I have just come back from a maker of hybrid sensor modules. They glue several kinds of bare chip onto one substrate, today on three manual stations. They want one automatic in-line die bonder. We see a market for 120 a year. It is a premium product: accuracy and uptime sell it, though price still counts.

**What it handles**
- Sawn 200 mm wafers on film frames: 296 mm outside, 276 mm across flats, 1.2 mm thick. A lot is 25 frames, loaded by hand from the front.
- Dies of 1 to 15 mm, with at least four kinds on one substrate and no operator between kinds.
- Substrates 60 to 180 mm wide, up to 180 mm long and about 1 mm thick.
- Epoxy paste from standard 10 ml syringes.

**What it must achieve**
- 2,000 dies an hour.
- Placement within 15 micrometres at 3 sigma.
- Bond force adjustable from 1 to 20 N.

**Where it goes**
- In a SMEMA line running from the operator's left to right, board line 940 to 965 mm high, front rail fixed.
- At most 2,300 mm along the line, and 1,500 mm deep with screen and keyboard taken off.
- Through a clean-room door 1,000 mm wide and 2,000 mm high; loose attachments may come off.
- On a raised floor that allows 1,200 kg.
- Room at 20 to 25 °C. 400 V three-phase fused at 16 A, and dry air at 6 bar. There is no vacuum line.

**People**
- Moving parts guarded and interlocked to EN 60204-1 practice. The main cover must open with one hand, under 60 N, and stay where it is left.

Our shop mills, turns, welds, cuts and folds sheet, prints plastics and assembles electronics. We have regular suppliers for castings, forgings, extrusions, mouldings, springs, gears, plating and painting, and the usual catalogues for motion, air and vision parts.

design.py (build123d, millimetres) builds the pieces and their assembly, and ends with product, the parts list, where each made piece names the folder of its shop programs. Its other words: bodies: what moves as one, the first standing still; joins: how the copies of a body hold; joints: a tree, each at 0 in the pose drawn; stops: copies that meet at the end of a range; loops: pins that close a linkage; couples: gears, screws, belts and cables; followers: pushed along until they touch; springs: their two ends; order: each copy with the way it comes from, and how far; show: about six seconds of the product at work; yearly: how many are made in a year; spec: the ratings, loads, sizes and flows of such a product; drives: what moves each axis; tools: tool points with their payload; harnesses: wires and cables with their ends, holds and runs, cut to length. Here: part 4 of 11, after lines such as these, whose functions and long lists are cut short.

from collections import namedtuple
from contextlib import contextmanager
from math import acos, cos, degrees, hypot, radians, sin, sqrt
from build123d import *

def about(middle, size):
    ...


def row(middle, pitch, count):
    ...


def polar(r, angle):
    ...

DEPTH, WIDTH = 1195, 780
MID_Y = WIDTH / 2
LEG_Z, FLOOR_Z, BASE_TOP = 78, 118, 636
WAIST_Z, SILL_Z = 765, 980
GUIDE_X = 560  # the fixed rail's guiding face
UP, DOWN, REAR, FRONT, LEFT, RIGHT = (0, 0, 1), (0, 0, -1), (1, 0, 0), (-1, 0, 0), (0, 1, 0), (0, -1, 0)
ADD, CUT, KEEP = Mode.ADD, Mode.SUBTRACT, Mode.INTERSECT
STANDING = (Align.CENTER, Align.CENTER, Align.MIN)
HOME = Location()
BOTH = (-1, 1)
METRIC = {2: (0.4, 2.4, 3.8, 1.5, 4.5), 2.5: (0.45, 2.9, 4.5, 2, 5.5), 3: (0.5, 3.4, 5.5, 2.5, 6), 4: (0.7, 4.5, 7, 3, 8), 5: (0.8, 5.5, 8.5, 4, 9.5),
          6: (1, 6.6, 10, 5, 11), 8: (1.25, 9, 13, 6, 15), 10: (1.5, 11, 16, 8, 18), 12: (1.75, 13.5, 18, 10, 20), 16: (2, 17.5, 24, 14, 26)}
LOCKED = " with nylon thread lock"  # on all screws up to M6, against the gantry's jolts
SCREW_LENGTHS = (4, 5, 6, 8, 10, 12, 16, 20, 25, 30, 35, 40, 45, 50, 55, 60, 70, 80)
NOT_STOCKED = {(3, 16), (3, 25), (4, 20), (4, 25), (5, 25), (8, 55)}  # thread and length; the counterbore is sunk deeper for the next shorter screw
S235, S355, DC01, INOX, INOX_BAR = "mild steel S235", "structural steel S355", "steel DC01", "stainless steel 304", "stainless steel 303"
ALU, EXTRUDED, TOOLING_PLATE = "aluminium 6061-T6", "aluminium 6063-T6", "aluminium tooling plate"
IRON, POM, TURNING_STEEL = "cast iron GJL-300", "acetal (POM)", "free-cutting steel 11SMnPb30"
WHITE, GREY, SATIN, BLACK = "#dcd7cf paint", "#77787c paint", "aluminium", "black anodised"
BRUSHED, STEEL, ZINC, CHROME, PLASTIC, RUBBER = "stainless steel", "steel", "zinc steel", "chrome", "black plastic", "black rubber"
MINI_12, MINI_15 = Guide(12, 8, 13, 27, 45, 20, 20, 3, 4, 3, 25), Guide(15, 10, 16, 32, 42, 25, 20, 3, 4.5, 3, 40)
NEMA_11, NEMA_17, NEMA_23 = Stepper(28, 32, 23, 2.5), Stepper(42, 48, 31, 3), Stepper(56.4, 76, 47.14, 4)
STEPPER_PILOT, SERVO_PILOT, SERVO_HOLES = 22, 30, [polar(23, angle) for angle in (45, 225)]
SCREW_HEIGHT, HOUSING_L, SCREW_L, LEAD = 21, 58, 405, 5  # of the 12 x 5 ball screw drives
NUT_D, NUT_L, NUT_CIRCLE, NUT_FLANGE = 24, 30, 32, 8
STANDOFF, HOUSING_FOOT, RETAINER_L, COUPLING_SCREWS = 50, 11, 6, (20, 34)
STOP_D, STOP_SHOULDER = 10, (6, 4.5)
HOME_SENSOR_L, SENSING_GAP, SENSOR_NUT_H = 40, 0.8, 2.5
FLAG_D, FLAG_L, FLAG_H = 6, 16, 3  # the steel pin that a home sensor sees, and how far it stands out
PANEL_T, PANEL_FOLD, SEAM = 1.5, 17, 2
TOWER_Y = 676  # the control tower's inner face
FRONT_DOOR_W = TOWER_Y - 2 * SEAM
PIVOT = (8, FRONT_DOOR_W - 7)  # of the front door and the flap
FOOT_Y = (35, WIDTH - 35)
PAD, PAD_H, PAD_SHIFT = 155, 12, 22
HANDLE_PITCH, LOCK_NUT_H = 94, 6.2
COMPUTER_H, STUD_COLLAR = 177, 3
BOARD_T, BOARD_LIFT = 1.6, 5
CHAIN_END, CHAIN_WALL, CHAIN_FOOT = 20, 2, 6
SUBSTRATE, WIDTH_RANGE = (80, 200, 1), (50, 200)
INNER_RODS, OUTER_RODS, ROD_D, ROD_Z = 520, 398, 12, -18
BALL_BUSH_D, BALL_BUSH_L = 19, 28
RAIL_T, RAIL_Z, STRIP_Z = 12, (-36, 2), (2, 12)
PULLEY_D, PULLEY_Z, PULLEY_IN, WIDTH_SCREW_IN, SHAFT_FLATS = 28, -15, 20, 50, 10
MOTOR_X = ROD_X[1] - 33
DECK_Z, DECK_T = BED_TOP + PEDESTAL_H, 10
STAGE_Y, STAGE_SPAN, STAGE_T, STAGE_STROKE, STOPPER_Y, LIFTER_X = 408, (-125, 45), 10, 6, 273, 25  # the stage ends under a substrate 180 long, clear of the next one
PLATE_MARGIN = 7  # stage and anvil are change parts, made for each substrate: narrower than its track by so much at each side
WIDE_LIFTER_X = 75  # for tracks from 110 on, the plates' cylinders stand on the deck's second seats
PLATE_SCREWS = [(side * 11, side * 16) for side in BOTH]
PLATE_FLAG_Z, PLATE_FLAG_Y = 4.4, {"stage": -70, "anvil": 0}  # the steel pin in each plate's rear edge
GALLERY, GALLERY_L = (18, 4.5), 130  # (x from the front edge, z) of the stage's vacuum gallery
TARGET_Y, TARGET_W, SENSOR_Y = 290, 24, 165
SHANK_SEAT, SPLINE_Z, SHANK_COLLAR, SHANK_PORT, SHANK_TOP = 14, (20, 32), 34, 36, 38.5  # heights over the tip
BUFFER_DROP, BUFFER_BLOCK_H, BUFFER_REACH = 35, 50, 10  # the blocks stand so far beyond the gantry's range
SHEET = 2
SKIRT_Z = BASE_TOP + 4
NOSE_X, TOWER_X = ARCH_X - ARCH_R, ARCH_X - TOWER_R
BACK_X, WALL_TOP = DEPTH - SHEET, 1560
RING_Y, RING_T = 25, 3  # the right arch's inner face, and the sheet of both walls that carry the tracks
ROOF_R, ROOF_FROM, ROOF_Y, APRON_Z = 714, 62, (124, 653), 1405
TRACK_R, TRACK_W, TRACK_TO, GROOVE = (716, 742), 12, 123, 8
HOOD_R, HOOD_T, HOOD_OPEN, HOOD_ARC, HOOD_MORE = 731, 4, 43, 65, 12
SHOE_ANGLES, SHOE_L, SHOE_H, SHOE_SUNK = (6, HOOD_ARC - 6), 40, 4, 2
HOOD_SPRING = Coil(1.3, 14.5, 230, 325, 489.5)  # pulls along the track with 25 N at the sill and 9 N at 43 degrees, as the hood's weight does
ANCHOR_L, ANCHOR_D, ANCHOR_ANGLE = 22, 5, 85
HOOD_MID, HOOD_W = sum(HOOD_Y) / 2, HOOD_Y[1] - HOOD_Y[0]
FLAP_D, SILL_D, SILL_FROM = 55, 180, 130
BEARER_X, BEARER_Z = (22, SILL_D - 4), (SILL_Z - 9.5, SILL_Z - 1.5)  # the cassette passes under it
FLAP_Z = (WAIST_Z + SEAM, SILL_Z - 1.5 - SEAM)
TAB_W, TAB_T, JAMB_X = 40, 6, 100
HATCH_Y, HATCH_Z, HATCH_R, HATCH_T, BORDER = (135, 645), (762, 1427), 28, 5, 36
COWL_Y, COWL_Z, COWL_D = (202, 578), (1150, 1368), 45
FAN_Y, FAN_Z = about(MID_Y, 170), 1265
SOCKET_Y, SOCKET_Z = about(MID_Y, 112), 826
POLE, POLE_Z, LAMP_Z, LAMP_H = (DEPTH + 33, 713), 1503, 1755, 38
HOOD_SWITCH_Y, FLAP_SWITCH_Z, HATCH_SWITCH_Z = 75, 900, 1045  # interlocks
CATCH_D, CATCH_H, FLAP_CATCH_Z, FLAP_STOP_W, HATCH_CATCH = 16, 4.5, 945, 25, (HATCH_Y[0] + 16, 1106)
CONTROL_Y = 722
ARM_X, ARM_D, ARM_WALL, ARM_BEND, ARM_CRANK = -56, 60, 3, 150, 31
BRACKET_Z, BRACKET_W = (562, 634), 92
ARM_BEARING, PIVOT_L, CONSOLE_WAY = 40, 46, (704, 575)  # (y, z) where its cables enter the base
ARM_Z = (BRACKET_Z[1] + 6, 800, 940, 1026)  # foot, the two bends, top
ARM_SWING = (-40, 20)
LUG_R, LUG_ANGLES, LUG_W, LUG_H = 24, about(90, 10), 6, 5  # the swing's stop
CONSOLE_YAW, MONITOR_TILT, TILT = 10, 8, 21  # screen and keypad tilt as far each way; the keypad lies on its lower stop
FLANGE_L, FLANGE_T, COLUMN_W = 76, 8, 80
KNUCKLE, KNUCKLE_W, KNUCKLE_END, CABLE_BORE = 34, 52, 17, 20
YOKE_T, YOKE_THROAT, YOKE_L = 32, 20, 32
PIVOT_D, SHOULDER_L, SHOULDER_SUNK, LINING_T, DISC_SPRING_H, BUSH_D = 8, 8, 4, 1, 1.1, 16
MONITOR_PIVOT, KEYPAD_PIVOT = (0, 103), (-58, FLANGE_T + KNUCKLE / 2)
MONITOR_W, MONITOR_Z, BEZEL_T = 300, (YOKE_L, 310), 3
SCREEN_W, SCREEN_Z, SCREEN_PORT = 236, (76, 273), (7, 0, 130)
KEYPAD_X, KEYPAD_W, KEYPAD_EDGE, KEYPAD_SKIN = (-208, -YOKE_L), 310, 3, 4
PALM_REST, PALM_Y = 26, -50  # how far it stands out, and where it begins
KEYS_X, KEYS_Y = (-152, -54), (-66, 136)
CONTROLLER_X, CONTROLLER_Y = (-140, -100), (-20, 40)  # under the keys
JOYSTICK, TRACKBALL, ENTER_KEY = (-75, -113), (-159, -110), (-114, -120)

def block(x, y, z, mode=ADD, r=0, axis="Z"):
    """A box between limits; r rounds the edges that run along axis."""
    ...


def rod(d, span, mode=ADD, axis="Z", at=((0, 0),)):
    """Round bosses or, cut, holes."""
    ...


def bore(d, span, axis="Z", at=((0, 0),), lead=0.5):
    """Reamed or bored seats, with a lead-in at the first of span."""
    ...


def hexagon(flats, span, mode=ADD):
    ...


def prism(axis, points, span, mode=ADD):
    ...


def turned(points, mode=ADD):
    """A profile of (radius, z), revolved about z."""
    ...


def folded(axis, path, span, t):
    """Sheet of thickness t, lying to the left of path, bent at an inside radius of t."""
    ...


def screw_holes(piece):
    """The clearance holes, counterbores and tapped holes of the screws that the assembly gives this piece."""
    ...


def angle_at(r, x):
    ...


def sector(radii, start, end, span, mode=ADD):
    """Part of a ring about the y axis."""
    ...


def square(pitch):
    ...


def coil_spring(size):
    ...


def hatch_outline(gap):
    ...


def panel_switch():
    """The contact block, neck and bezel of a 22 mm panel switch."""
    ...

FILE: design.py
def make_right_roof_shoulder():
    with BuildPart() as part:
        sector((ROOF_R - 2 * SHEET, ROOF_R - SHEET), ROOF_FROM, angle_at(ROOF_R - SHEET, BACK_X), (0, ROOF_Y[0] - RING_Y))
    return part.part


def make_left_roof_shoulder():
    with BuildPart() as part:
        sector((ROOF_R - 2 * SHEET, ROOF_R - SHEET), ROOF_FROM, angle_at(ROOF_R - SHEET, BACK_X), (0, TOWER_Y - ROOF_Y[1]))
    return part.part


def make_front_skirt():
    with BuildPart() as part:
        folded("Y", [(NOSE_X + SHEET, 0), (0, 0), (0, SKIRT_Z - WAIST_Z)], (SHEET, WIDTH - SHEET), SHEET)
    return part.part


def make_housing_foot():
    with BuildPart() as part:
        block((0, 45), about(0, WIDTH - 2 * SHEET), (0, 8))
        screw_holes("Housing foot")
    return part.part


def make_sill_bearer():
    """A plate under the whole sill, as far forward as the flap's flange lets it."""
    with BuildPart() as part:
        (front, rear), corner = BEARER_X, FLAP_D + SEAM
        prism("Z", [(corner, SHEET), (rear, SHEET), (rear, TOWER_Y), (front, TOWER_Y), (front, SILL_FROM + SEAM, 5), (corner, SILL_FROM + SEAM, 3)], BEARER_Z)
        screw_holes("Sill bearer")
    return part.part


def make_front_jamb():
    """Backs the side frame's narrow front leg, and carries the sill bearer down to the housing's foot."""
    with BuildPart() as part:
        front, foot, top = FLAP_D + SEAM, BASE_TOP + 8, BEARER_Z[0]
        prism("Y", [(8, foot), (JAMB_X, foot, 5), (JAMB_X, 830, 20), (BEARER_X[1], 930, 10), (BEARER_X[1], top), (front, top), (front, 745, 20), (8, 690, 10)], (0, TAB_T))
        screw_holes("Front jamb")
    return part.part


def make_sill():
    with BuildPart() as part:
        folded("Y", [(SILL_D, BEARER_Z[0] - SILL_Z), (SILL_D, 0), (3, 0)], (14, TOWER_Y), 1.5)
        block((0, FLAP_D + SEAM), (0, SILL_FROM), (-2, 0), CUT)
        fillet(part.edges().filter_by(Axis.Z).group_by(Axis.X)[0], 3)
        screw_holes("Sill")
    return part.part


def make_loading_flap():
    """It wraps round the right corner; under the sill its top flange is narrow."""
    with BuildPart() as part:
        high, t = FLAP_Z[1] - FLAP_Z[0], PANEL_T
        folded("Y", [(FLAP_D, high), (0, high), (0, 0), (PANEL_FOLD, 0)], (2 * t, FRONT_DOOR_W), t)
        folded("Z", [(0, FRONT_DOOR_W), (0, 0), (FLAP_D, 0)], (2 * t, high - 2 * t), t)
        prism("Z", [(FLAP_D, SILL_FROM - SEAM), (FLAP_D, FRONT_DOOR_W), (PANEL_FOLD, FRONT_DOOR_W), (PANEL_FOLD, SILL_FROM - SEAM, 3)], (high - t, high), CUT)
    return part.part


def make_hood_track():
    with BuildPart() as part:
        sector(TRACK_R, -TRACK_TO / 2, TRACK_TO / 2, (0, TRACK_W))
        sector((HOOD_R - HOOD_T - 0.3, HOOD_R + 0.3), -TRACK_TO / 2 - 1, TRACK_TO / 2 + 1, (TRACK_W - GROOVE, TRACK_W), CUT)
        screw_holes("Hood track")
    return part.part


def make_hood_pane():
    with BuildPart() as part:
        sector((HOOD_R - HOOD_T, HOOD_R), 0, HOOD_ARC, about(0, HOOD_W))
        for angle in SHOE_ANGLES:
            for y in about(0, HOOD_W):
                sector(about(HOOD_R, 20), *about(angle, degrees((SHOE_L + 0.5) / HOOD_R)), about(y, 2 * SHOE_SUNK), CUT)
        screw_holes("Hood pane")
    return part.part


def make_hood_bar():
    """Edges the pane's lower end."""
    with BuildPart() as part:
        block((-4, 18), about(0, HOOD_W - 2 * GROOVE - 2), (-HOOD_T - 6, 6), r=2, axis="Y")
        block((0, 18), about(0, HOOD_W), (-HOOD_T - 0.3, 0.05), CUT)
        screw_holes("Hood bar")
    return part.part


def make_hood_seal():
    """Narrows the gap to the roof to 3 mm, against fingers; it runs clear of the paint."""
    with BuildPart() as part:
        block((-8, 0), about(0, HOOD_W - 2 * GROOVE - 2), (-10, 0))
    return part.part


def make_friction_shoe():
    """Lies in a notch of the pane's edge, squeezed by a quarter against the floor of its track; it holds what the spring leaves unbalanced."""
    with BuildPart() as part:
        block(about(0, SHOE_L), (-SHOE_SUNK, SHOE_H - SHOE_SUNK), about(0, 3))
    return part.part


def make_hood_spring():
    """An extension spring, hooked in an anchor at each end."""
    with BuildPart() as part:
        coil_spring(HOOD_SPRING)
    return part.part


def make_spring_anchor():
    with BuildPart() as part:
        rod(4, (-4, 0))
        hexagon(7, (0, 3))
        rod(ANCHOR_D, (0, ANCHOR_L + 3))
        rod(2.5, about(0, ANCHOR_D), CUT, "Y", [(0, ANCHOR_L)])
    return part.part


def make_hood_stop():
    with BuildPart() as part:
        block((0, 58), (0, 14), about(0, 24))
        screw_holes("Hood stop")
    return part.part


def make_rear_door():
    with BuildPart() as part:
        prism("X", hatch_outline(0), (-HATCH_T, 0))
        rod(115, (-HATCH_T, 0), CUT, "X", [(y, FAN_Z) for y in FAN_Y])
        rod(27, (-HATCH_T, 0), CUT, "X", [(y, SOCKET_Z) for y in SOCKET_Y])
        rod(4, (-HATCH_T, 0), CUT, "X", [(MID_Y, COWL_Z[1] + 8)])
        screw_holes("Rear door")
    return part.part


def make_door_border():
    with BuildPart() as part:
        prism("X", hatch_outline(0), (0, SHEET))
        block((0, SHEET), (HATCH_Y[0] + BORDER, HATCH_Y[1] - BORDER), (HATCH_Z[0] + BORDER, HATCH_Z[1] - BORDER), CUT)
        screw_holes("Door border")
    return part.part


def make_fan_cowl():
    """Open at the bottom."""
    with BuildPart() as part:
        half, high, t = (COWL_Y[1] - COWL_Y[0]) / 2, COWL_Z[1] - COWL_Z[0], 1
        folded("Z", [(t, -half - 17), (t, -half), (COWL_D, -half), (COWL_D, half), (t, half), (t, half + 17)], (0, high - 2 * t), t)
        folded("Y", [(COWL_D, 0), (COWL_D, high), (0.5, high)], about(0, 2 * half - 4 * t), t)
        screw_holes("Fan cowl")
    return part.part


def make_fan():
    with BuildPart() as part:
        block(about(0, 120), about(0, 120), (0, 25), r=6)
        rod(114, (0, 23), CUT)
        for d in (110, 90, 70):
            turned([(d / 2 - 7, 23), (d / 2, 23), (d / 2, 25), (d / 2 - 7, 25)], CUT)
        block(about(0, 116), about(0, 4), (23, 25))
        block(about(0, 4), about(0, 116), (23, 25))
        rod(44, (3, 23))
        screw_holes("Fan")
    return part.part


def make_line_socket():
    with BuildPart() as part:
        block(about(0, 36), about(0, 36), (0, 3), r=4)
        rod(26, (-12, 16))
        rod(21, (6, 16), CUT)
        screw_holes("Line socket")
    return part.part


def make_hinge_frame_leaf():
    with BuildPart() as part:
        block((-9, 7), (0, 30), about(0, 46), r=2)
        rod(14, about(0, 46))
        block((-9, 7), (-8, 9), about(0, 24.4), CUT)
        rod(6, about(0, 46))
        for z in ((23, 27), (-27, -23)):
            rod(10, z)
        screw_holes("Hinge frame leaf")
    return part.part


def make_hinge_door_leaf():
    with BuildPart() as part:
        block((-9, 5), (-40, -10), about(0, 30), r=2)
        block((-7, 5), (-12, 0), about(0, 24))
        rod(14, about(0, 24))
        rod(6.1, about(0, 24), CUT)
        screw_holes("Hinge door leaf")
    return part.part


def make_switch_plate():
    """Welded on the rear wall. Beside the interlock a lug reaches behind the door, which shuts on the face round its magnet."""
    with BuildPart() as part:
        low, high = about(HATCH_SWITCH_Z - HATCH_CATCH[1], 30)
        block(about(0, 26), (low, 42), (-4, 0))
        block((-13, 47), (low, high), (HATCH_T - 4, HATCH_T + 11))
        block(about(0, 26), (low, high), (0, HATCH_T - 4))
        screw_holes("Switch plate")
    return part.part


def make_flap_stop():
    """Welded on the front jamb; the flap shuts on its end."""
    with BuildPart() as part:
        block((0, 84), about(0, FLAP_STOP_W), about(0, FLAP_STOP_W))
        screw_holes("Flap stop")
    return part.part


def make_catch_magnet():
    with BuildPart() as part:
        rod(CATCH_D, (0, CATCH_H))
        rod(4, (-7, 0))
    return part.part


def make_guard_switch():
    with BuildPart() as part:
        block(about(0, 26), about(0, 36), (0, 13), r=2)
        screw_holes("Guard switch")
    return part.part


def make_switch_actuator():
    with BuildPart() as part:
        block(about(0, 16), about(0, 36), (0, 10), r=2)
        screw_holes("Switch actuator")
    return part.part


def make_rating_plate():
    with BuildPart() as part:
        block((0, 0.5), about(0, 76), about(0, 76), r=2, axis="X")
    return part.part


def make_pole_bracket():
    with BuildPart() as part:
        reach = POLE[0] - DEPTH
        folded("Y", [(0, 78), (0, 0), (reach + 18, 0)], about(0, 36), 3)
        block((-1, 70), about(0, 36), (-30, 78), KEEP, r=17, axis="X")
        block((-30, reach + 18), about(0, 36), (-1, 80), KEEP, r=17)
        rod(16.5, (0, 3), CUT, at=[(reach, 0)])
        screw_holes("Pole bracket")
    return part.part


def make_signal_pole():
    with BuildPart() as part:
        rod(16, (-18, LAMP_Z - POLE_Z))
        hexagon(24, (0, 8))
        rod(11, (-18, LAMP_Z - POLE_Z), CUT)
    return part.part


def make_pole_nut():
    with BuildPart() as part:
        hexagon(24, (0, 8))
        rod(16, (0, 8), CUT)
    return part.part


def make_signal_base():
    with BuildPart() as part:
        turned([(8, -15), (13, -15), (25, 0), (25, LAMP_H), (0, LAMP_H), (0, 0), (8, 0)])
    return part.part


def make_red_lamp():
    with BuildPart() as part:
        turned([(0, 0), (25, 0), (25, LAMP_H + 3, 3), (0, LAMP_H + 3)])
    return part.part


def make_stop_switch():
    with BuildPart() as part:
        panel_switch()
        rod(19, (11, 22))
        rod(10.1, (5, 22), CUT)
    return part.part


def make_stop_button():
    with BuildPart() as part:
        turned([(0, 10), (5, 10), (5, 27), (11, 27), (13, 34), (20, 36), (20, 43, 3), (0, 45)])
    return part.part


def make_push_button():
    with BuildPart() as part:
        panel_switch()
        rod(22, (11, 13))
    return part.part


def make_selector_switch():
    with BuildPart() as part:
        panel_switch()
        block(about(0, 26), about(0, 8), (11, 26), r=3)
    return part.part


def make_key_switch():
    with BuildPart() as part:
        panel_switch()
        rod(24, (11, 18))
    return part.part


def make_main_switch():
    with BuildPart() as part:
        rod(22, (-50, 0))
        block(about(0, 66), about(0, 66), (0, 10), r=5)
        rod(62, (10, 22))
        rod(10.1, (6, 22), CUT)
    return part.part


def make_main_switch_knob():
    with BuildPart() as part:
        rod(10, (7, 23))
        rod(56, (22.1, 27))
        block(about(0, 56), about(0, 14), (27, 38), r=5)
    return part.part


# ---- Console ----


def make_console_bracket():
    """Its origin is where the arm's axis meets its top."""
    with BuildPart() as part:
        half, high = BRACKET_W / 2, BRACKET_Z[1] - BRACKET_Z[0]
        prism("Z", [(-ARM_X, -half), (-ARM_X, half), (4, half, 6), (-42, 24, 6), (-42, -24, 6), (4, -half, 6)], (-high, 0))
        rod(ARM_BEARING, (0, -PIVOT_L), CUT)
        near, far = about(CONSOLE_WAY[0] - CONTROL_Y, 28)
        prism("Z", [(-23, 23, 12), (-23, near, 12), (-ARM_X, near), (-ARM_X, far), (23, far, 6), (23, 23, 12)], (-high, -PIVOT_L), CUT)
        block((12, -ARM_X - 2), (-half, 8 - half), (4 - high, 24 - high), CUT, r=3.5, axis="Y")
        with BuildSketch() as lug:
            SlotArc(Edge.make_circle(LUG_R, start_angle=LUG_ANGLES[0], end_angle=LUG_ANGLES[1]), LUG_W)
        extrude(lug.sketch, LUG_H)
        screw_holes("Console bracket")
    return part.part


def turned_pivot():
    """As it leaves the lathe."""
    with BuildPart() as part:
        turned([(14, -PIVOT_L), (ARM_BEARING / 2 - 0.03, -PIVOT_L, -1), (ARM_BEARING / 2 - 0.03, 0), (32, 0), (32, 6), (14, 6)])
    return part.part


def make_arm_pivot():
    with BuildPart() as part:
        add(turned_pivot())
        with BuildSketch() as slot:  # its ends meet the bracket's lug
            SlotArc(Edge.make_circle(LUG_R, start_angle=LUG_ANGLES[0] - ARM_SWING[1] + 0.45, end_angle=LUG_ANGLES[1] - ARM_SWING[0] - 0.45), LUG_W + 0.4)
        extrude(slot.sketch, 6, mode=CUT)
    return part.part


def make_swing_arm():
    with BuildPart() as part:
        z = [level - ARM_Z[0] for level in ARM_Z]
        with BuildLine(Plane.XZ) as path:
            FilletPolyline((0, z[0]), (0, z[1]), (-ARM_CRANK, z[2]), (-ARM_CRANK, z[3]), radius=ARM_BEND)
        with BuildSketch() as section:
            Circle(ARM_D / 2)
            Circle(ARM_D / 2 - ARM_WALL, mode=CUT)
        sweep(section.sketch, path.line)
    return part.part


def make_arm_flange():
    with BuildPart() as part:
        block(about(0, FLANGE_L - 4), about(0, COLUMN_W - 4), (0, FLANGE_T), r=8)
        rod(BUSH_D, (0, FLANGE_T), CUT)
        screw_holes("Arm flange")
    return part.part


def knuckle(long):
    """Rises along z to a pivot at the origin. Its sides are sunk for a yoke's ears, and the yoke's throat meets one of its two lands at each end of the tilt."""
    half, (along, beside) = KNUCKLE / 2, polar(1, TILT)
    corner, flat = (YOKE_THROAT - half * beside) / along, (YOKE_THROAT - KNUCKLE_END * along) / beside
    with BuildPart() as form:
        prism("Y", [(-half, -long), (half, -long), (half, corner), (flat, KNUCKLE_END), (-flat, KNUCKLE_END), (-half, corner)], about(0, COLUMN_W))
        for side in BOTH:
            sunk = (side * KNUCKLE_W / 2, side * COLUMN_W / 2)
            rod(YOKE_T + 2, sunk, CUT, "Y")
            block(about(0, KNUCKLE), sunk, (-8, KNUCKLE_END), CUT)
    return form.part


def make_console_column():
    with BuildPart() as part:
        block(about(0, FLANGE_L), about(0, COLUMN_W), (FLANGE_T, 2 * FLANGE_T))
        add(Pos(MONITOR_PIVOT[0], 0, MONITOR_PIVOT[1]) * knuckle(MONITOR_PIVOT[1] - FLANGE_T))
        add(Pos(KEYPAD_PIVOT[0], 0, KEYPAD_PIVOT[1]) * Rot(0, -90, 0) * knuckle(-KEYPAD_PIVOT[0]))
        rod(CABLE_BORE, (FLANGE_T, MONITOR_PIVOT[1] + KNUCKLE_END), CUT)  # the cables' ways
        rod(CABLE_BORE, (KEYPAD_PIVOT[0] - KNUCKLE_END, 0), CUT, "X", [(0, KEYPAD_PIVOT[1])])
        block((-32, 12), about(0, 36), (FLANGE_T, KEYPAD_PIVOT[1] + 11), CUT, r=7)
        screw_holes("Console column")
    return part.part


def make_tilt_yoke():
    """Its origin is on the pivot."""
    with BuildPart() as part:
        r = YOKE_T / 2
        prism("Y", [(-r, YOKE_L), (-r, 0), ("arc", 0, -r), (r, 0), (r, YOKE_L)], about(0, COLUMN_W))
        block(about(0, YOKE_T), about(0, KNUCKLE_W + 2 * LINING_T), (-r, YOKE_THROAT), CUT)
        for side in BOTH:
            seat = side * (KNUCKLE_W / 2 + SHOULDER_L - DISC_SPRING_H)
            rod(20, (seat, side * COLUMN_W / 2), CUT, "Y")
            bore(PIVOT_D, (seat, 0), "Y", lead=0.3)
        rod(CABLE_BORE, (YOKE_THROAT, YOKE_L), CUT)
        screw_holes("Tilt yoke")
    return part.part


def make_pivot_screw():
    """ISO 7379. Its shoulder stands in a reamed seat without bottoming, so that it sets the disc spring."""
    with BuildPart() as part:
        r, tip, top = PIVOT_D / 2 - 0.02, -SHOULDER_SUNK - 11, SHOULDER_L + 5.5
        turned([(0, tip), (3, tip, -0.5), (3, -SHOULDER_SUNK), (r, -SHOULDER_SUNK), (r, SHOULDER_L), (6.5, SHOULDER_L), (6.5, top, -0.5), (0, top)])
        hexagon(4, (top - 3.3, top), CUT)
    return part.part


def make_disc_spring():
    with BuildPart() as part:
        turned([(4.1, 0), (9, 0), (9, DISC_SPRING_H - 0.1), (5, DISC_SPRING_H), (4.1, DISC_SPRING_H)])  # as it is pressed
    return part.part


def make_friction_lining():
    with BuildPart() as part:
        rod(YOKE_T - 2, (0, LINING_T))
        rod(20, (0, LINING_T), CUT)
    return part.part


def make_monitor_case():
    with BuildPart() as part:
        front, rear = about(0, YOKE_T)
        block((front, rear), about(0, MONITOR_W), MONITOR_Z, r=4, axis="X")
        block((front + BEZEL_T, rear), about(0, MONITOR_W - 20), (MONITOR_Z[0] + 14, MONITOR_Z[1] - 10), CUT, r=8, axis="X")
        block((front, rear), about(0, SCREEN_W), SCREEN_Z, CUT, r=3, axis="X")
        rod(CABLE_BORE, (MONITOR_Z[0], MONITOR_Z[0] + 14), CUT)
        screw_holes("Monitor case")
    return part.part


def make_monitor_back():
    with BuildPart() as part:
        block((YOKE_T / 2, YOKE_T / 2 + SHEET), about(0, MONITOR_W), MONITOR_Z, r=4, axis="X")
        screw_holes("Monitor back")
    return part.part


def make_screen():
    with BuildPart() as part:
        block((BEZEL_T - YOKE_T / 2, 1), about(0, SCREEN_W + 20), (SCREEN_Z[0] - 10, SCREEN_Z[1] + 10))
        block((1, 13), about(0, 110), (SCREEN_PORT[2], SCREEN_PORT[2] + 70))  # its controller
    return part.part


def keypad_outline():
    (front, rear), (right, left) = KEYPAD_X, about(0, KEYPAD_W)
    return [(rear, right, 6), (rear, left, 6), (front, left, 10), (front, PALM_Y, 20), (front - PALM_REST, PALM_Y - PALM_REST, 25), (front - PALM_REST, right, 45)]


def make_keypad_case():
    with BuildPart() as part:
        bottom, top = about(0, YOKE_T)
        prism("Z", keypad_outline(), (bottom, top))
        fillet(part.edges().group_by(Axis.Z)[-1], KEYPAD_EDGE)
        block((KEYPAD_X[0] + 10, KEYPAD_X[1] - 14), about(0, KEYPAD_W - 20), (bottom, top - KEYPAD_SKIN), CUT, r=8)
        block(CONTROLLER_X, CONTROLLER_Y, (bottom, top), CUT, r=8)
        rod(22.3, (bottom, top), CUT, at=[JOYSTICK, TRACKBALL, ENTER_KEY])
        rod(CABLE_BORE, (KEYPAD_X[1] - 14, KEYPAD_X[1]), CUT, "X")
        screw_holes("Keypad case")
    return part.part


def make_keypad_bottom():
    with BuildPart() as part:
        prism("Z", keypad_outline(), (-YOKE_T / 2 - SHEET, -YOKE_T / 2))
        screw_holes("Keypad bottom")
    return part.part


def make_key_panel():
    with BuildPart() as part:
        block(KEYS_X, KEYS_Y, (0, 1.5), r=3)
        with Locations((sum(KEYS_X) / 2, sum(KEYS_Y) / 2, 1.5)):
            with GridLocations(23.5, 24.5, 4, 8):
                Box(20, 23, 1.5, align=STANDING)
        block(*((low + 1, high - 1) for low, high in (CONTROLLER_X, CONTROLLER_Y)), (-22, 0), r=7)
    return part.part


def make_joystick():
    with BuildPart() as part:
        turned([(0, -24), (11, -24), (11, 0), (22, 0), (22, 3), (10, 6), (4, 14), (6, 24), (8, 48, 5), (0, 50)])
    return part.part


def make_trackball():
    with BuildPart() as part:
        turned([(0, -22), (11, -22), (11, 0), (19, 0), (18, 3), (11, 3), ("arc", 6.5, 8), (0, 10)])
    return part.part


def make_enter_key():
    with BuildPart() as part:
        rod(22, (-20, 0))
        block(about(0, 24), about(0, 24), (0, 4), r=2)
    return part.part


# ---- The assembly's book-keeping: each call below places copies and notes the step that fits them ----

PLACES, BODY_OF, HOLES, TAPPED = {}, {}, {}, {}
JOINS, JOINTS, STOPS, LOOPS, COUPLES, FOLLOWERS, SPRINGS, DRIVES, ORDER = [], [], [], [], [], [], [], [], []
BENCHES = [ORDER]


def made(folder, material, finish, **more):
    return {"folder": folder, "material": material, "finish": finish, **more}


def bought(name, finish, grams, **more):
    return {"bought": name, "finish": finish, **({"grams": grams} if grams else {}), **more}


def thread(male, d, pitch, start, end):
    """A thread along z, or between two points."""
    start, end = ([0, 0, p] if isinstance(p, (int, float)) else list(p) for p in (start, end))
    return {"male": male, "d": d, "pitch": pitch, "from": start, "to": end}


def facing(at, way, x=None):
    """The place whose z points along way."""
    return Location(Plane(at, x_dir=x, z_dir=way))


def spot(frame, point=(0, 0, 0)):
    return tuple(round(v, 4) + 0.0 for v in (frame * Pos(*point)).position)


def heading(frame, way=UP):
    return tuple(round(v, 6) + 0.0 for v in (frame * Pos(*way)).position - frame.position)


def place_of(copy):
    piece, _, number = copy.rpartition("-")
    return PLACES[piece][int(number) - 1]


def lay(piece, place=HOME, body="frame"):
    """One more copy of a piece; gives its name."""
    PLACES.setdefault(piece, []).append(place)
    copy = f"{piece}-{len(PLACES[piece])}"
    BODY_OF[copy] = body
    return copy


def step(copies, way=UP, travel=60, **more):
    BENCHES[-1].append({"put": list(copies), **(more or ({"from": list(way), "travel": travel} if BENCHES[-1] else {}))})


def fit(piece, place=HOME, way=UP, travel=60, body="frame", **more):
    """Lays a copy, and puts it in from that way."""
    copy = lay(piece, place, body)
    step([copy], way, travel, **more)
    return copy


@contextmanager
def bench(name, way=UP, travel=60, **more):
    """What is fitted within is built aside, and goes in as one."""
    BENCHES.append([])
    yield
    steps = BENCHES.pop()
    first = not BENCHES[-1]
    BENCHES[-1].append({"group": name, "steps": steps})
    if first:
        BENCHES[-1].append({"put": ["@" + name]})
    else:
        step(["@" + name], way, travel, **more)


def join(kind, copy, *others):
    JOINS.extend([copy, other, kind] for other in others)
    return copy


def drill(copy, screw, d, top, bottom, tapped=False, pitch=None):
    """Notes a hole in the copy's piece, between two heights on a screw's axis."""
    piece, own = copy.rpartition("-")[0], place_of(copy).inverse() * screw
    mouths = HOLES.setdefault(piece, {}).setdefault((d, round(top - bottom, 2)), [])
    mouth = (spot(own, (0, 0, top)), heading(own, DOWN))
    if mouth not in mouths:
        mouths.append(mouth)
        if tapped:
            TAPPED.setdefault(piece, []).append(thread(False, d, pitch or METRIC[d][0], mouth[0], spot(own, (0, 0, bottom))))


def screws(d, clamped, into, points, way, grip, frame=HOME, sink=0, bite=None, deep=None, head="Cap", travel=None, **way_in):
    """Screws through the clamped copies into a tapped one. The points lie on the tapped face, and the heads bear grip further along way,
    in counterbores sink deep. They engage by bite at most, in holes that are deep."""
    pitch, clearance, _, _, counterbore = METRIC[d]
    length = max(size for size in SCREW_LENGTHS if size <= grip + (bite or 2.2 * d))
    piece, copies = f"{head} screw M{d}x{length}", []
    PIECES[piece] = {"bought": f"{'ISO4762' if head == 'Cap' else 'ISO7380'} M{d}x{length}{LOCKED if d <= 6 else ''}", "finish": BRUSHED}
    for point in points:
        face = frame * facing(point, way)
        for copy in [clamped] if isinstance(clamped, str) else clamped:
            drill(copy, face, clearance, grip, 0)
        if sink:
            drill(clamped if isinstance(clamped, str) else clamped[0], face, counterbore, grip + sink, grip)
        drill(into, face, d, 0, -(deep or length - grip + 3 * pitch), tapped=True)
        copies.append(lay(piece, face * Pos(0, 0, grip), BODY_OF[into]))
    step(copies, heading(frame, way), travel or length + sink + 2, **way_in)
    return copies


def set_screw(d, length, hub, tip, way, wall, frame=HOME, travel=None):
    """A set screw through the hub's wall, its tip on the shaft."""
    piece, face = f"Set screw M{d}x{length}", frame * facing(tip, way)
    PIECES[piece] = {"bought": f"ISO4026 M{d}x{length}{LOCKED}"}
    drill(hub, face, d, wall, -d / 2, tapped=True)
    return fit(piece, face * Pos(0, 0, length), heading(frame, way), travel or wall + 2, BODY_OF[hub])


def screw_in(piece, d, deep, into, place, travel=20):
    """A fitting, stud or sensor with a thread of its own, standing on the tapped face."""
    drill(into, place, d, 0, -deep, tapped=True)
    return fit(piece, place, heading(place), travel, BODY_OF[into])


def flag(carrier, face):
    """A steel pin in an aluminium piece, for an inductive sensor to see; gives the middle of its end."""
    join("press", fit("Locating pin", face * Pos(0, 0, -FLAG_L), heading(face), 20, BODY_OF[carrier]), carrier)
    return spot(face)


def home_sensor(carrier, target, way, wall, behind=False):
    """Screwed through the carrier until it sees the target, and locked by a nut on the side that has room. The wall lies between two distances from the target."""
    place = facing(target, way)
    drill(carrier, place, 5, -wall[0], -wall[1], tapped=True, pitch=0.5)
    sensor = fit("Home sensor", place * Pos(0, 0, -SENSING_GAP), heading(place, DOWN), HOME_SENSOR_L, BODY_OF[carrier])
    in_front = wall[0] > SENSING_GAP + SENSOR_NUT_H and not behind
    seat = place * (Pos(0, 0, -wall[0]) if in_front else facing((0, 0, -wall[1]), DOWN))
    fit("Sensor nut", seat, heading(seat), wall[0] if in_front else HOME_SENSOR_L + 2 - wall[1], BODY_OF[carrier])
    return sensor


def light_sensor(piece, seat, base):
    """Screwed on along the seat's x; it looks along z."""
    sensor = fit(piece, seat, heading(seat, REAR), 20)
    flush(3, sensor, base, [(0, y, 0) for y in about(0, 14)], REAR, 20, seat)
    return sensor


def cylinder_switch(cylinder, seat):
    switch = fit("Cylinder switch", seat, heading(seat), 10, BODY_OF[cylinder])
    screws(2.5, switch, cylinder, [(0, 0, 0)], UP, 3, seat, bite=3, deep=4)
    return switch


def joint(name, kind, on, at, axis, limits=None, **more):
    """The body that a joint moves has the joint's name."""
    JOINTS.append({"name": name, "type": kind, "on": on, "moves": name, "at": list(at), "axis": list(axis), **({"range": list(limits)} if limits else {}), **more})


def stop(name, at, moving, fixed):
    STOPS.append({"joint": name, "at": at, "between": [moving, fixed]})


def spring(copy, length, lower, upper):
    """A coil spring that stands on one body and presses against another."""
    SPRINGS.append({"copy": copy, "from": [lower, list(spot(place_of(copy)))], "to": [upper, list(spot(place_of(copy), (0, 0, length)))]})


def drive(name, by, rated, peak, speed, brake=False):
    DRIVES.append({"joint": name, "by": list(by), "rated": rated, "peak": peak, "speed": speed, "brake": brake})


def unit(fixed, moving, place, on, moves, way=UP, travel=60, **more):
    """The two parts of a bought unit, drawn about one origin, go in together."""
    pair = lay(fixed, place, on), lay(moving, place, moves)
    step(pair, way, travel, **more)
    return pair


JOURNAL_THREAD = thread(True, 8, 1, HOUSING_L - 18, HOUSING_L - 11)


def flush(d, clamped, into, points, way, thick, frame=HOME, bite=None, **more):
    """Cap screws whose heads are sunk in a piece of that thickness."""
    bite = bite or 1.75 * d
    grip = max(size for size in SCREW_LENGTHS if size - bite <= thick - d - 0.3 and (d, size) not in NOT_STOCKED) - bite
    return screws(d, clamped, into, points, way, grip, frame, sink=thick - grip, bite=bite + 0.01, **more)

def guide(name, size, length, place, base, stations, body, master=False, every=2, holes=None):
    """A rail on its base, screwed as a rule at every second of its maker's holes from each end, and its blocks, which are run on from the +x end.
    A master rail has a stop bolt in its first and its last hole."""
    rail = fit(f"{name} rail", place, heading(place), 30, BODY_OF[base])
    grid = row(0, size.pitch, holes or int((length - 14) // size.pitch) + 1)
    ends = [grid[0], grid[-1]] if master else []
    used = [x for k, x in enumerate(grid) if min(k, len(grid) - 1 - k) % every == 0]
    flush(size.rail_screw, rail, base, [(x, 0, 0) for x in used if x not in ends], UP, size.high, place)
    for seat in (place * Pos(x, 0, 0) for x in grid if x not in used):
        drill(rail, seat, METRIC[size.rail_screw][1], size.high, 0)
        drill(rail, seat, METRIC[size.rail_screw][4], size.high, size.high - size.rail_screw - 1.5)
    runner = {MINI_12: "Small", MINI_15: "Medium"}.get(size, name)
    blocks = [fit(f"{runner} block", place * Pos(x, 0, 0), heading(place, REAR), (length + size.block_l) / 2 - x + 2, body) for x in sorted(stations)]
    for seat in (place * Pos(x, 0, 0) for x in ends):
        drill(rail, seat, METRIC[3][1], size.high, 0)
        drill(rail, seat, STOP_SHOULDER[0], size.high, size.high - STOP_SHOULDER[1])
        drill(base, seat, 3, 0, -10, tapped=True)
        fit("Stop bolt", seat * Pos(0, 0, size.high), heading(place), 20, BODY_OF[base])
    return blocks


def on_blocks(copy, blocks, size, thick):
    for carrier in blocks:
        points = [(x, y, size.total) for x in about(0, size.along) for y in about(0, size.across)]
        flush(size.screw, copy, carrier, points, UP, thick, place_of(carrier), size.deep - 0.5, deep=size.deep)


def bearing(name, place, housing, body, way):
    """Pressed into its housing; gives the inner ring."""
    outer, inner = unit(f"{name} bearing outer", f"{name} bearing inner", place, BODY_OF[housing], body, way, 30)
    join("press", outer, housing)
    return inner


def stepper_screws(size, plate, case, grip, sink=0, **way_in):
    screws(size.screw, plate, case, square(size.holes)[::3 if size == NEMA_11 else 1], UP, grip, place_of(case), sink=sink, bite=size.screw + 1, deep=size.screw + 1.5, **way_in)


def servo(name, place, seat, body):
    pair = unit(f"{name} case", f"{name} shaft", place, BODY_OF[seat], body, heading(place, DOWN), 30)
    screws(4, pair[0], seat, [(*hole, 0) for hole in SERVO_HOLES], DOWN, 5, place, deep=10)
    return pair


def screw_couple(name, screw, nut, place, lead, on):
    joint(f"{name} screw", "hinge", on, spot(place), heading(place))
    COUPLES.append({"follows": f"{name} screw", "drive": name, "ratio": 360 / lead, "between": [screw, nut], "unit": True})


def screw_drive(name, kind, motor, at, way, up, base, carriage, nut_at, tail=True):
    """Servo, coupling, fixed bearing, ball screw and tail bearing, from the motor's face at `at` along way; up points away from the base."""
    place, on, turning = facing(at, way, Vector(up).cross(Vector(way))), BODY_OF[base], f"{name} screw"
    back, flat_up = heading(place, DOWN), place * Rot(0, 0, 90)
    screw, nut = lay(f"{kind} screw", flat_up, turning), lay("Ball nut", place * Pos(0, 0, nut_at), name)
    step([screw, nut], back, SCREW_L)
    screws(4, nut, carriage, [(*polar(NUT_CIRCLE / 2, a), nut_at) for a in (30, 150, 210, 330)], DOWN, NUT_FLANGE, place)
    with bench(f"{name} housing", back, 40):
        housing = fit("Screw housing", place, body=on)
        join("press", bearing("Fixed", place * Pos(0, 0, HOUSING_L - 11), housing, turning, way), screw)
        fit("Bearing retainer", place * Pos(0, 0, HOUSING_L), way, 20, on)
    screws(5, housing, base, [(x, -SCREW_HEIGHT, z) for x in about(0, 54) for z in about(HOUSING_L / 2, 36)], LEFT, HOUSING_FOOT, place)
    fit("Lock nut", place * Pos(0, 0, HOUSING_L - 17), back, 55, turning)
    coupling = fit("Coupling", place * Pos(0, 0, 14), back, 45, turning)
    pair = servo(motor, flat_up, housing, turning)
    for z in COUPLING_SCREWS:
        set_screw(4, 6, coupling, (0, 3.5, z), LEFT, 6.5, place, 22)
    if tail:
        with bench(f"{name} tail", way, 12):
            end = fit("Tail block", place * Pos(0, 0, SCREW_L), body=on)
            join("press", bearing("Tail", place * Pos(0, 0, SCREW_L), end, turning, back), screw)
        screws(5, end, base, [(x, -SCREW_HEIGHT, SCREW_L + 6) for x in about(0, 38)], LEFT, 11, place, sink=SCREW_HEIGHT + 3)
    screw_couple(name, screw, nut, place, LEAD * -sum(way), on)
    drive(name, pair, 350, 1000, 250, brake=motor == "Brake servo")


def standoffs(base, points, way=UP):
    copies = []
    for point in points:
        drill(base, facing(point, way), 4, 0, -8, tapped=True)
        copies.append(lay("Standoff", facing(point, way)))
    step(copies, way, 10)
    return copies


def handle(place, panel, wall):
    """Screwed through a panel of that thickness into two nylon-insert nuts, or into the panel itself if that is plate."""
    body, out, seats = BODY_OF[panel], heading(place), [place * Pos(x, 0, 0) for x in about(0, HANDLE_PITCH)]
    grip = fit("Bow handle", place, out, 40, body)
    if wall >= HATCH_T:
        screws(5, grip, panel, [(x, 0, 0) for x in about(0, HANDLE_PITCH)], UP, 7, place, sink=29, deep=wall)
        return
    for seat in seats:
        drill(panel, seat, 5.5, 1, -wall - 1)
        drill(grip, seat, 5.5, 7, 0)
        drill(grip, seat, 9.5, 36, 7)
    step([lay("Cap screw M5x20", seat * Pos(0, 0, 7), body) for seat in seats], out, 55)
    step([lay("Handle nut", seat * Pos(0, 0, -wall) * Rot(180, 0, 0), body) for seat in seats], heading(place, DOWN), 13)


def wafer(place, body, way, travel, *seats):
    """A sawn wafer on its tape and frame."""
    with bench(f"wafer {len(PLACES.get('Wafer', [])) + 1}", way, travel):
        tape = fit("Dicing tape", place, body=body)
        join("glue", tape, fit("Film frame", place, body=body), fit("Wafer", place, body=body))
    join("rests", tape, *seats)


def rail_set(name, kind, frame, length, rods, side):
    """One conveyor section: two rails with belts on two rods; its motors are at the end toward side. Gives rods, motor box, rails and strips."""
    width, belts, moving = f"{name} width", f"{name} belts", frame * Pos(SUBSTRATE[0], 0, 0) * Rot(0, 0, 180)
    drive_y, screw_y = side * (length / 2 - PULLEY_IN), side * (length / 2 - WIDTH_SCREW_IN)
    rails, strips, spans = [], [], 3 if kind == "Inner" else 4
    bars = [lay("Guide rod", frame * facing((0, y, ROD_Z), REAR)) for y in about(0, rods)]
    step(bars)
    for which, place, body, x, inward in (("fixed", frame, "frame", 0, REAR), ("moving", moving, width, SUBSTRATE[0], FRONT)):
        with bench(f"{name} {which} rail", heading(place, FRONT), 280):
            rails.append(fit(f"{kind} {which} rail", place, body=body))
            if which == "moving":
                step([join("press", lay("Rail bush", place * facing((0, y, ROD_Z), FRONT), body), rails[-1]) for y in about(0, rods)], REAR, BALL_BUSH_L)
            else:
                light_sensor("Substrate sensor", place * Pos(0, -side * SENSOR_Y, -17), rails[-1])
            wheels = {}
            for y, wheel in ((drive_y, belts if which == "fixed" else f"{name} rear pulley"), (-drive_y, f"{name} {which} idler")):
                seat = frame * facing((x, y, PULLEY_Z), inward, LEFT)
                ring = bearing("Pulley", seat * Pos(0, 0, -7), rails[-1], wheel, inward)
                wheels[wheel] = join("press", fit("Belt pulley", seat, inward, 20, wheel), ring)
                joint(wheel, "hinge", body, spot(seat), REAR)
            loop = fit(f"{kind} belt", place * facing((0.6, 0, PULLEY_Z), REAR, UP), body=body, in_place="wound")  # led round rods and pulleys and welded endless there
            (driver, first), (idler, second) = wheels.items()
            COUPLES.append({"follows": idler, "drive": driver, "between": [second, first], "belt": loop})
            strips.append(fit(f"{kind} guide strip", place, body=body))
            flush(3, strips[-1], rails[-1], [(-7, y, STRIP_Z[0]) for y in row(0, (length - 160) / spans, spans + 1)], UP, STRIP_Z[1] - STRIP_Z[0], place)
    for y in about(0, rods):
        set_screw(4, 6, rails[0], (-RAIL_T / 2, y, ROD_Z + ROD_D / 2), UP, RAIL_Z[1] - ROD_Z - ROD_D / 2, frame, 30)  # the three fixed rails are laid to a straightedge, and locked from above
        drill(strips[0], frame * Pos(-RAIL_T / 2, y, 0), METRIC[4][1], *STRIP_Z[::-1])
    with bench(f"{name} motors", REAR, 260):
        box = fit("Motor box", frame * Pos(MOTOR_X, (drive_y + screw_y) / 2, 0))
        motor = unit("Small stepper case", "Small stepper shaft", frame * facing((MOTOR_X, drive_y, PULLEY_Z), FRONT, UP), "frame", belts, REAR)
        stepper_screws(NEMA_11, box, motor[0], 3)
        shaft = fit("Belt shaft", frame * facing((0, drive_y, PULLEY_Z), REAR, LEFT), FRONT, 20, belts)
        set_screw(3, 5, shaft, (MOTOR_X - 14, drive_y, PULLEY_Z + 2), UP, 3, frame)
        place, nut_at = frame * facing((MOTOR_X, screw_y, PULLEY_Z), FRONT, UP), MOTOR_X - SUBSTRATE[0] - RAIL_T
        setter = lay("Width motor case", place), lay("Width screw", place, f"{width} screw"), lay("Width nut", place * Pos(0, 0, nut_at), width)
        step(setter, REAR, 220)
        stepper_screws(NEMA_11, box, setter[0], 3)
    screws(3, setter[2], rails[1], [(u, 0, nut_at) for u in about(0, 16)], DOWN, 3.5, place)
    joint(width, "slide", "frame", spot(frame, (SUBSTRATE[0], rods / 2, ROD_Z)), REAR, [size - SUBSTRATE[0] for size in WIDTH_RANGE])
    screw_couple(width, *setter[1:], place, 2, "frame")
    LOOPS.append({"type": "slot", "between": [belts, f"{name} rear pulley"], "at": list(spot(frame, (SUBSTRATE[0], drive_y + 5.5, PULLEY_Z))), "axis": list(LEFT), "along": list(REAR)})
    drive(width, setter[:2], 40, 70, 15)
    drive(belts, motor, 0.04, 0.06, 1000)
    return bars, box, rails, strips


def tool(place, body, way, floating=None):
    """A holder with its sliding shank and rubber tip."""
    with bench(f"tool {len(PLACES.get('Tool holder', [])) + 1}", way, 40):
        holder = fit("Tool holder", place, body=body)
        shank = lay("Tool shank", place, floating or body)
        step([join("press", lay("Spline nut", place * Pos(0, 0, SPLINE_Z[0]), body), holder), shank])
        join("press", fit("Tool tip", place, DOWN, 10, floating or body), shank)
    return holder


def vacuum_port(plate, track):
    return place_of(plate) * facing((PLATE_MARGIN + GALLERY[0] - track / 2, STAGE_SPAN[1], GALLERY[1]), LEFT)


PLATE_FLAGS = {}


def lifted_plate(name, piece, deck, y):
    """A plate between the inner rails, on its guided cylinder."""
    place = Pos(GUIDE_X + LIFTER_X, y, DECK_Z + DECK_T)
    lifter = unit("Stage cylinder", "Stage cylinder table", place, "frame", name)
    flush(4, deck, lifter[0], [(*point, 0) for point in PLATE_SCREWS], DOWN, DECK_T, place)
    for seat in (place * facing((x + WIDE_LIFTER_X - LIFTER_X, v, 0), DOWN) for x, v in PLATE_SCREWS):
        drill(deck, seat, METRIC[4][1], 5, 0)
        drill(deck, seat, METRIC[4][4], DECK_T, 5)
    with bench(f"{name} plate"):
        plate = fit(piece, place * Pos(SUBSTRATE[0] / 2 - LIFTER_X, 0, 26), body=name)
        PLATE_FLAGS[name] = flag(plate, place_of(plate) * facing((SUBSTRATE[0] / 2 - PLATE_MARGIN, PLATE_FLAG_Y[name], PLATE_FLAG_Z), REAR))
    flush(4, plate, lifter[1], [(*point, 26) for point in PLATE_SCREWS], UP, STAGE_T, place, deep=8)
    joint(name, "slide", "frame", spot(place), UP, (0, STAGE_STROKE))  # the substrate rides up a millimetre with it
    drive(name, lifter, 100, 120, 50)
    return plate


def buffers(carrier, places):
    """A shock absorber beyond each end of a gantry axis, clear of its range; each place is where the moving piece's edge then stands, with x pointing on."""
    for place in (place * Pos(BUFFER_REACH, 0, 0) for place in places):
        with bench(f"buffer {len(PLACES.get('Buffer block', [])) + 1}", DOWN):
            holder = fit("Buffer block", place, body=BODY_OF[carrier])
            back = place * facing((20, 0, -BUFFER_DROP), REAR, LEFT)
            drill(holder, back, 20, 0, -20, tapped=True, pitch=1.5)
            fit("Shock absorber", back, heading(back), 30, BODY_OF[carrier])
        flush(8, holder, carrier, [(10, y, 0) for y in about(0, 46)], DOWN, BUFFER_BLOCK_H, place, 12)


PANEL_THREAD = thread(True, 22, 1.5, 0, -16)


def ring_nut(place, wall, body="frame", travel=55):
    """Draws a 22 mm latch or switch tight from behind its panel."""
    fit("Ring nut", place * Pos(0, 0, -wall), heading(place, DOWN), travel, body)


def interlock(piece, place, carrier, thick, bite=3.5, **more):
    copy = fit(piece, place, heading(place), 60, BODY_OF[carrier])
    flush(3, copy, carrier, [(0, y, 0) for y in about(0, 22)], UP, thick, place, bite, **more)


def door_catch(name, door, buffer, place):
    """The steel door shuts on its stop, where a pot magnet that is sunk flush holds it."""
    drill(buffer, place, CATCH_D + 1, 0, -CATCH_H)
    stop(name, 0, door, buffer)
    return screw_in("Catch magnet", 4, 10.5, buffer, place * Pos(0, 0, -CATCH_H))


def earth_stud(panel, at):
    """Welded on the back of a door."""
    place = place_of(panel) * facing((*at, -PANEL_T - STUD_COLLAR), DOWN)
    return join("weld", fit("Earth stud", place, heading(place), 20, BODY_OF[panel]), panel)


def hidden_hinges(name, door, carrier, heights):
    for z in heights:
        leaves = unit("Hidden hinge pin leaf", "Hidden hinge door leaf", Pos(*PIVOT, z), "frame", name, FRONT)
        join("weld", leaves[0], carrier)
        join("weld", leaves[1], door)


def circuit_board(piece, holes, place, base):
    """A board on its frame, screwed through both."""
    for name, z in ((f"{piece} frame", 0), (piece, BOARD_LIFT)):
        fit(name, place * Pos(0, 0, z), heading(place), 20, BODY_OF[base])
    screws(3, [], base, [(*hole, 0) for hole in holes], UP, BOARD_LIFT + BOARD_T, place, bite=5.5)


def energy_chain(name, *where, **more):
    """Gives its fixed and its moving half."""
    return unit(f"{name} chain strand", f"{name} chain bend", *where, **more)


def chain_ends(size):
    """The middles of the fixed and the moving end bracket."""
    return (-size.fixed - CHAIN_END / 2, 0, -size.r), (-size.moving - CHAIN_END / 2, 0, size.r)


def chain_on_sheet(size, half, middle, sheet):
    """The end bracket is screwed from under the sheet that it lies on."""
    seat = place_of(half) * Pos(*middle)
    points = [Vector(spot(seat, (0, y, 0))) - (0, 0, size.high / 2) for y in about(0, size.bore + 4.5)]
    screws(3, sheet, half, points, DOWN, SHEET, head="Button")


PIECES = {
    "Servo case": bought("servo motor 40 mm, 100 W, 0.32 N m, 230 V, with encoder", "black paint", 490),
    "Servo shaft": bought("servo motor 40 mm, 100 W, 0.32 N m, 230 V, with encoder", STEEL, 13),
    "Brake servo case": bought("servo motor 40 mm, 100 W, 0.32 N m, 230 V, with encoder and brake 0.35 N m", "black paint", 690),
    "Brake servo shaft": bought("servo motor 40 mm, 100 W, 0.32 N m, 230 V, with encoder and brake 0.35 N m", STEEL, 13),
    "Small stepper case": bought("stepper motor NEMA 11, 0.06 N m, 48 V 0.7 A", "black paint", 105),
    "Small stepper shaft": bought("stepper motor NEMA 11, 0.06 N m, 48 V 0.7 A", STEEL, 4.5),
    "Screw housing": made("screw_housing", ALU, SATIN, threads=[thread(False, 24, 1, HOUSING_L + RETAINER_L, HOUSING_L - 3)]),
    "Bearing retainer": made("bearing_retainer", TURNING_STEEL, "blackened steel", threads=[thread(True, 24, 1, 0, RETAINER_L)]),
    "Stop bolt": bought("stop bolt M3x15 with hardened shoulder 5.8 and polyurethane collar", "#c8862a plastic", 2.8, threads=[thread(True, 3, 0.5, -STOP_SHOULDER[1], -15)]),
    "Small block": bought("miniature profile rail guide size 12", STEEL, 54),
    "Medium block": bought("miniature profile rail guide size 15", STEEL, 59),
    "Lock nut": bought("bearing lock nut M8x1", "blackened steel", 2.5, threads=[thread(False, 8, 1, 0, 6)]),
    "Hose nipple": bought("hose nipple M5 for 4 mm hose", "nickel", 1.5, threads=[thread(True, 5, 0.8, 0, -3.5)]),
    "Tail block": made("tail_block", ALU, SATIN),
    "Fixed bearing outer": bought("double-row angular contact ball bearing 8x22x11", STEEL, 14),
    "Fixed bearing inner": bought("double-row angular contact ball bearing 8x22x11", STEEL, 6),
    "Tail bearing outer": bought("BEARING 608", STEEL, 0),
    "Tail bearing inner": bought("BEARING 608", STEEL, 0),
    "Coupling": bought("bellows coupling 20 x 26, bores 8", SATIN, 18),
    "Table screw": bought("ball screw 12x5, ends machined", STEEL, 320, threads=[JOURNAL_THREAD]),
    "Ball nut": bought("ball screw 12x5, ends machined", STEEL, 110),
    "Standoff": bought("hexagon standoff M4x50, male and female", BRUSHED, 15, threads=[thread(True, 4, 0.7, 0, -6)]),
    "Camera": bought("camera 29 mm with telecentric lens, working distance 65, and coaxial light, 12 V 2 W", "black paint", 110, threads=[thread(False, 14, 0.5, 0, 4)]),
    "Wafer camera": bought("camera 29 mm, 12 V 2 W, with 75 mm f/2.8 macro lens, focusing from 400 to 600, and coaxial LED spot 24 V 2 W", "black paint", 180),
    "Foot beam": made("foot_beam", S235, WHITE, threads=[thread(False, 16, 2, (10, y - MID_Y, 0), (10, y - MID_Y, FLOOR_Z - LEG_Z)) for y in FOOT_Y]),
    "Skid": made("skid", S235, WHITE),
    "Post": made("post", S235, WHITE),
    "Bottom rail": made("bottom_rail", S235, WHITE),
    "Top side rail": made("top_side_rail", S235, WHITE),
    "Top rear rail": made("top_rear_rail", S235, WHITE),
    "Top front rail": made("top_front_rail", S235, WHITE),
    "Cabinet floor": made("cabinet_floor", S235, WHITE),
    "Bed pad": made("bed_pad", S235, STEEL),
    "Side door stop": made("side_door_stop", S235, WHITE),
    "Latch striker": made("latch_striker", S235, WHITE),
    "Door pin": bought("weld-on pin 6 x 10 with collar", WHITE, 3, material=S235),
    "Front filler": made("front_filler", DC01, WHITE),
    "Side door": made("side_door", DC01, WHITE),
    "Rear panel": made("rear_panel", DC01, WHITE),
    "Front door": made("front_door", DC01, WHITE),
    "Latch housing": bought("quarter-turn cam latch 22 mm, double-bit", CHROME, 45, threads=[thread(True, 22, 1.5, 0, -16)]),
    "Latch cam": bought("quarter-turn cam latch 22 mm, double-bit", "blackened steel", 30),
    "Door lock housing": bought("quarter-turn door lock 22 mm with long plate", CHROME, 110, threads=[thread(True, 22, 1.5, 0, -16)]),
    "Door lock cam": bought("quarter-turn door lock 22 mm with long plate", "blackened steel", 30),
    "Ring nut": bought("ring nut M22x1.5", ZINC, 6, threads=[thread(False, 22, 1.5, 0, -5)]),
    "Bow handle": bought("bow handle 94 mm, polyamide", PLASTIC, 35, material="PA6-GF30"),
    "Handle nut": bought("ISO7040 M5", ZINC, 0),
    "Hidden hinge pin leaf": bought("concealed weld-on hinge 90 degrees", WHITE, 25, material=S235),
    "Hidden hinge door leaf": bought("concealed weld-on hinge 90 degrees", WHITE, 12, material=S235),
    "Levelling foot": bought("levelling foot 75 mm, M16x110, with lock nut", CHROME, 620, material=INOX, threads=[thread(True, 16, 2, LEG_Z - PAD_H, 125)]),
    "Damping mat": made("damping_mat", "rubber NBR", RUBBER),
    "Foot plate": made("foot_plate", INOX, BRUSHED),
    "Power plate": made("power_plate", "galvanised steel DX51D", ZINC),
    "Drive plate": made("drive_plate", "galvanised steel DX51D", ZINC),
    "Air plate": made("air_plate", "galvanised steel DX51D", ZINC),
    "Top hat rail": bought("top hat rail EN 60715 35 x 7.5", ZINC, 185),
    "Wiring duct": bought("slotted wiring duct 30 x 60", "#8c9094 plastic", 200),
    "Main breaker": bought("circuit breaker C10, three poles, 400 V", "#d9dadb plastic", 360),
    "Branch breaker": bought("circuit breaker C6, one pole, 230 V", "#d9dadb plastic", 120),
    "Contactor": bought("contactor 12 A, three poles, coil 24 V, mirror contact", "#55585c plastic", 300),
    "Safety relay": bought("safety relay, two channels, with instant contacts and contacts delayed by 0.2 s, 24 V", "#e8b818 plastic", 200),
    "Circuit protector": bought("electronic circuit breaker 24 V, three channels: 2, 4 and 6 A", "#8c9094 plastic", 120),
    "Mains filter": bought("mains filter 400 V 16 A, three-phase", SATIN, 900),
    "Control supply": bought("power supply 24 V 10 A", SATIN, 900),
    "Stepper supply": bought("power supply 48 V 5 A", SATIN, 900),
    "Terminal strip": bought("24 spring terminals 2.5 mm2, with earth terminals", "#8c9094 plastic", 240),
    "Stepper driver": bought("stepper driver, six axes, 48 V 3 A", "#35363a plastic", 350),
    "Servo drive": bought("servo drive 230 V 400 W, with safe torque off, quick stop input and dynamic brake", "#35363a plastic", 1100),
    "Computer": bought("industrial computer with motion and vision cards, 230 V 300 W", "#b9b6ad paint", 12000),
    "Valve island": bought("valve island, twelve 3/2 valves and a pressure regulator for the syringe, 24 V", "#8c9094 plastic", 1100),
    "Filter regulator": bought("filter regulator G1/4 with gauge and electric dump valve 24 V 2 W, 0.5 to 8 bar", "#55585c plastic", 750),
    "Filter fan": bought("snap-in filter fan for a 125 cut-out, 24 V 5 W, 55 m3/h", "#b9b6ad plastic", 350, material="ABS V0"),
    "Sensor nut": bought("sensor lock nut M5x0.5, 7 across flats", "nickel", 0.5, threads=[thread(False, 5, 0.5, 0, SENSOR_NUT_H)]),
    "Home sensor": bought("inductive sensor M5x0.5, 40 long, range 1.5, 24 V", BRUSHED, 5, threads=[thread(True, 5, 0.5, 0, -HOME_SENSOR_L)]),
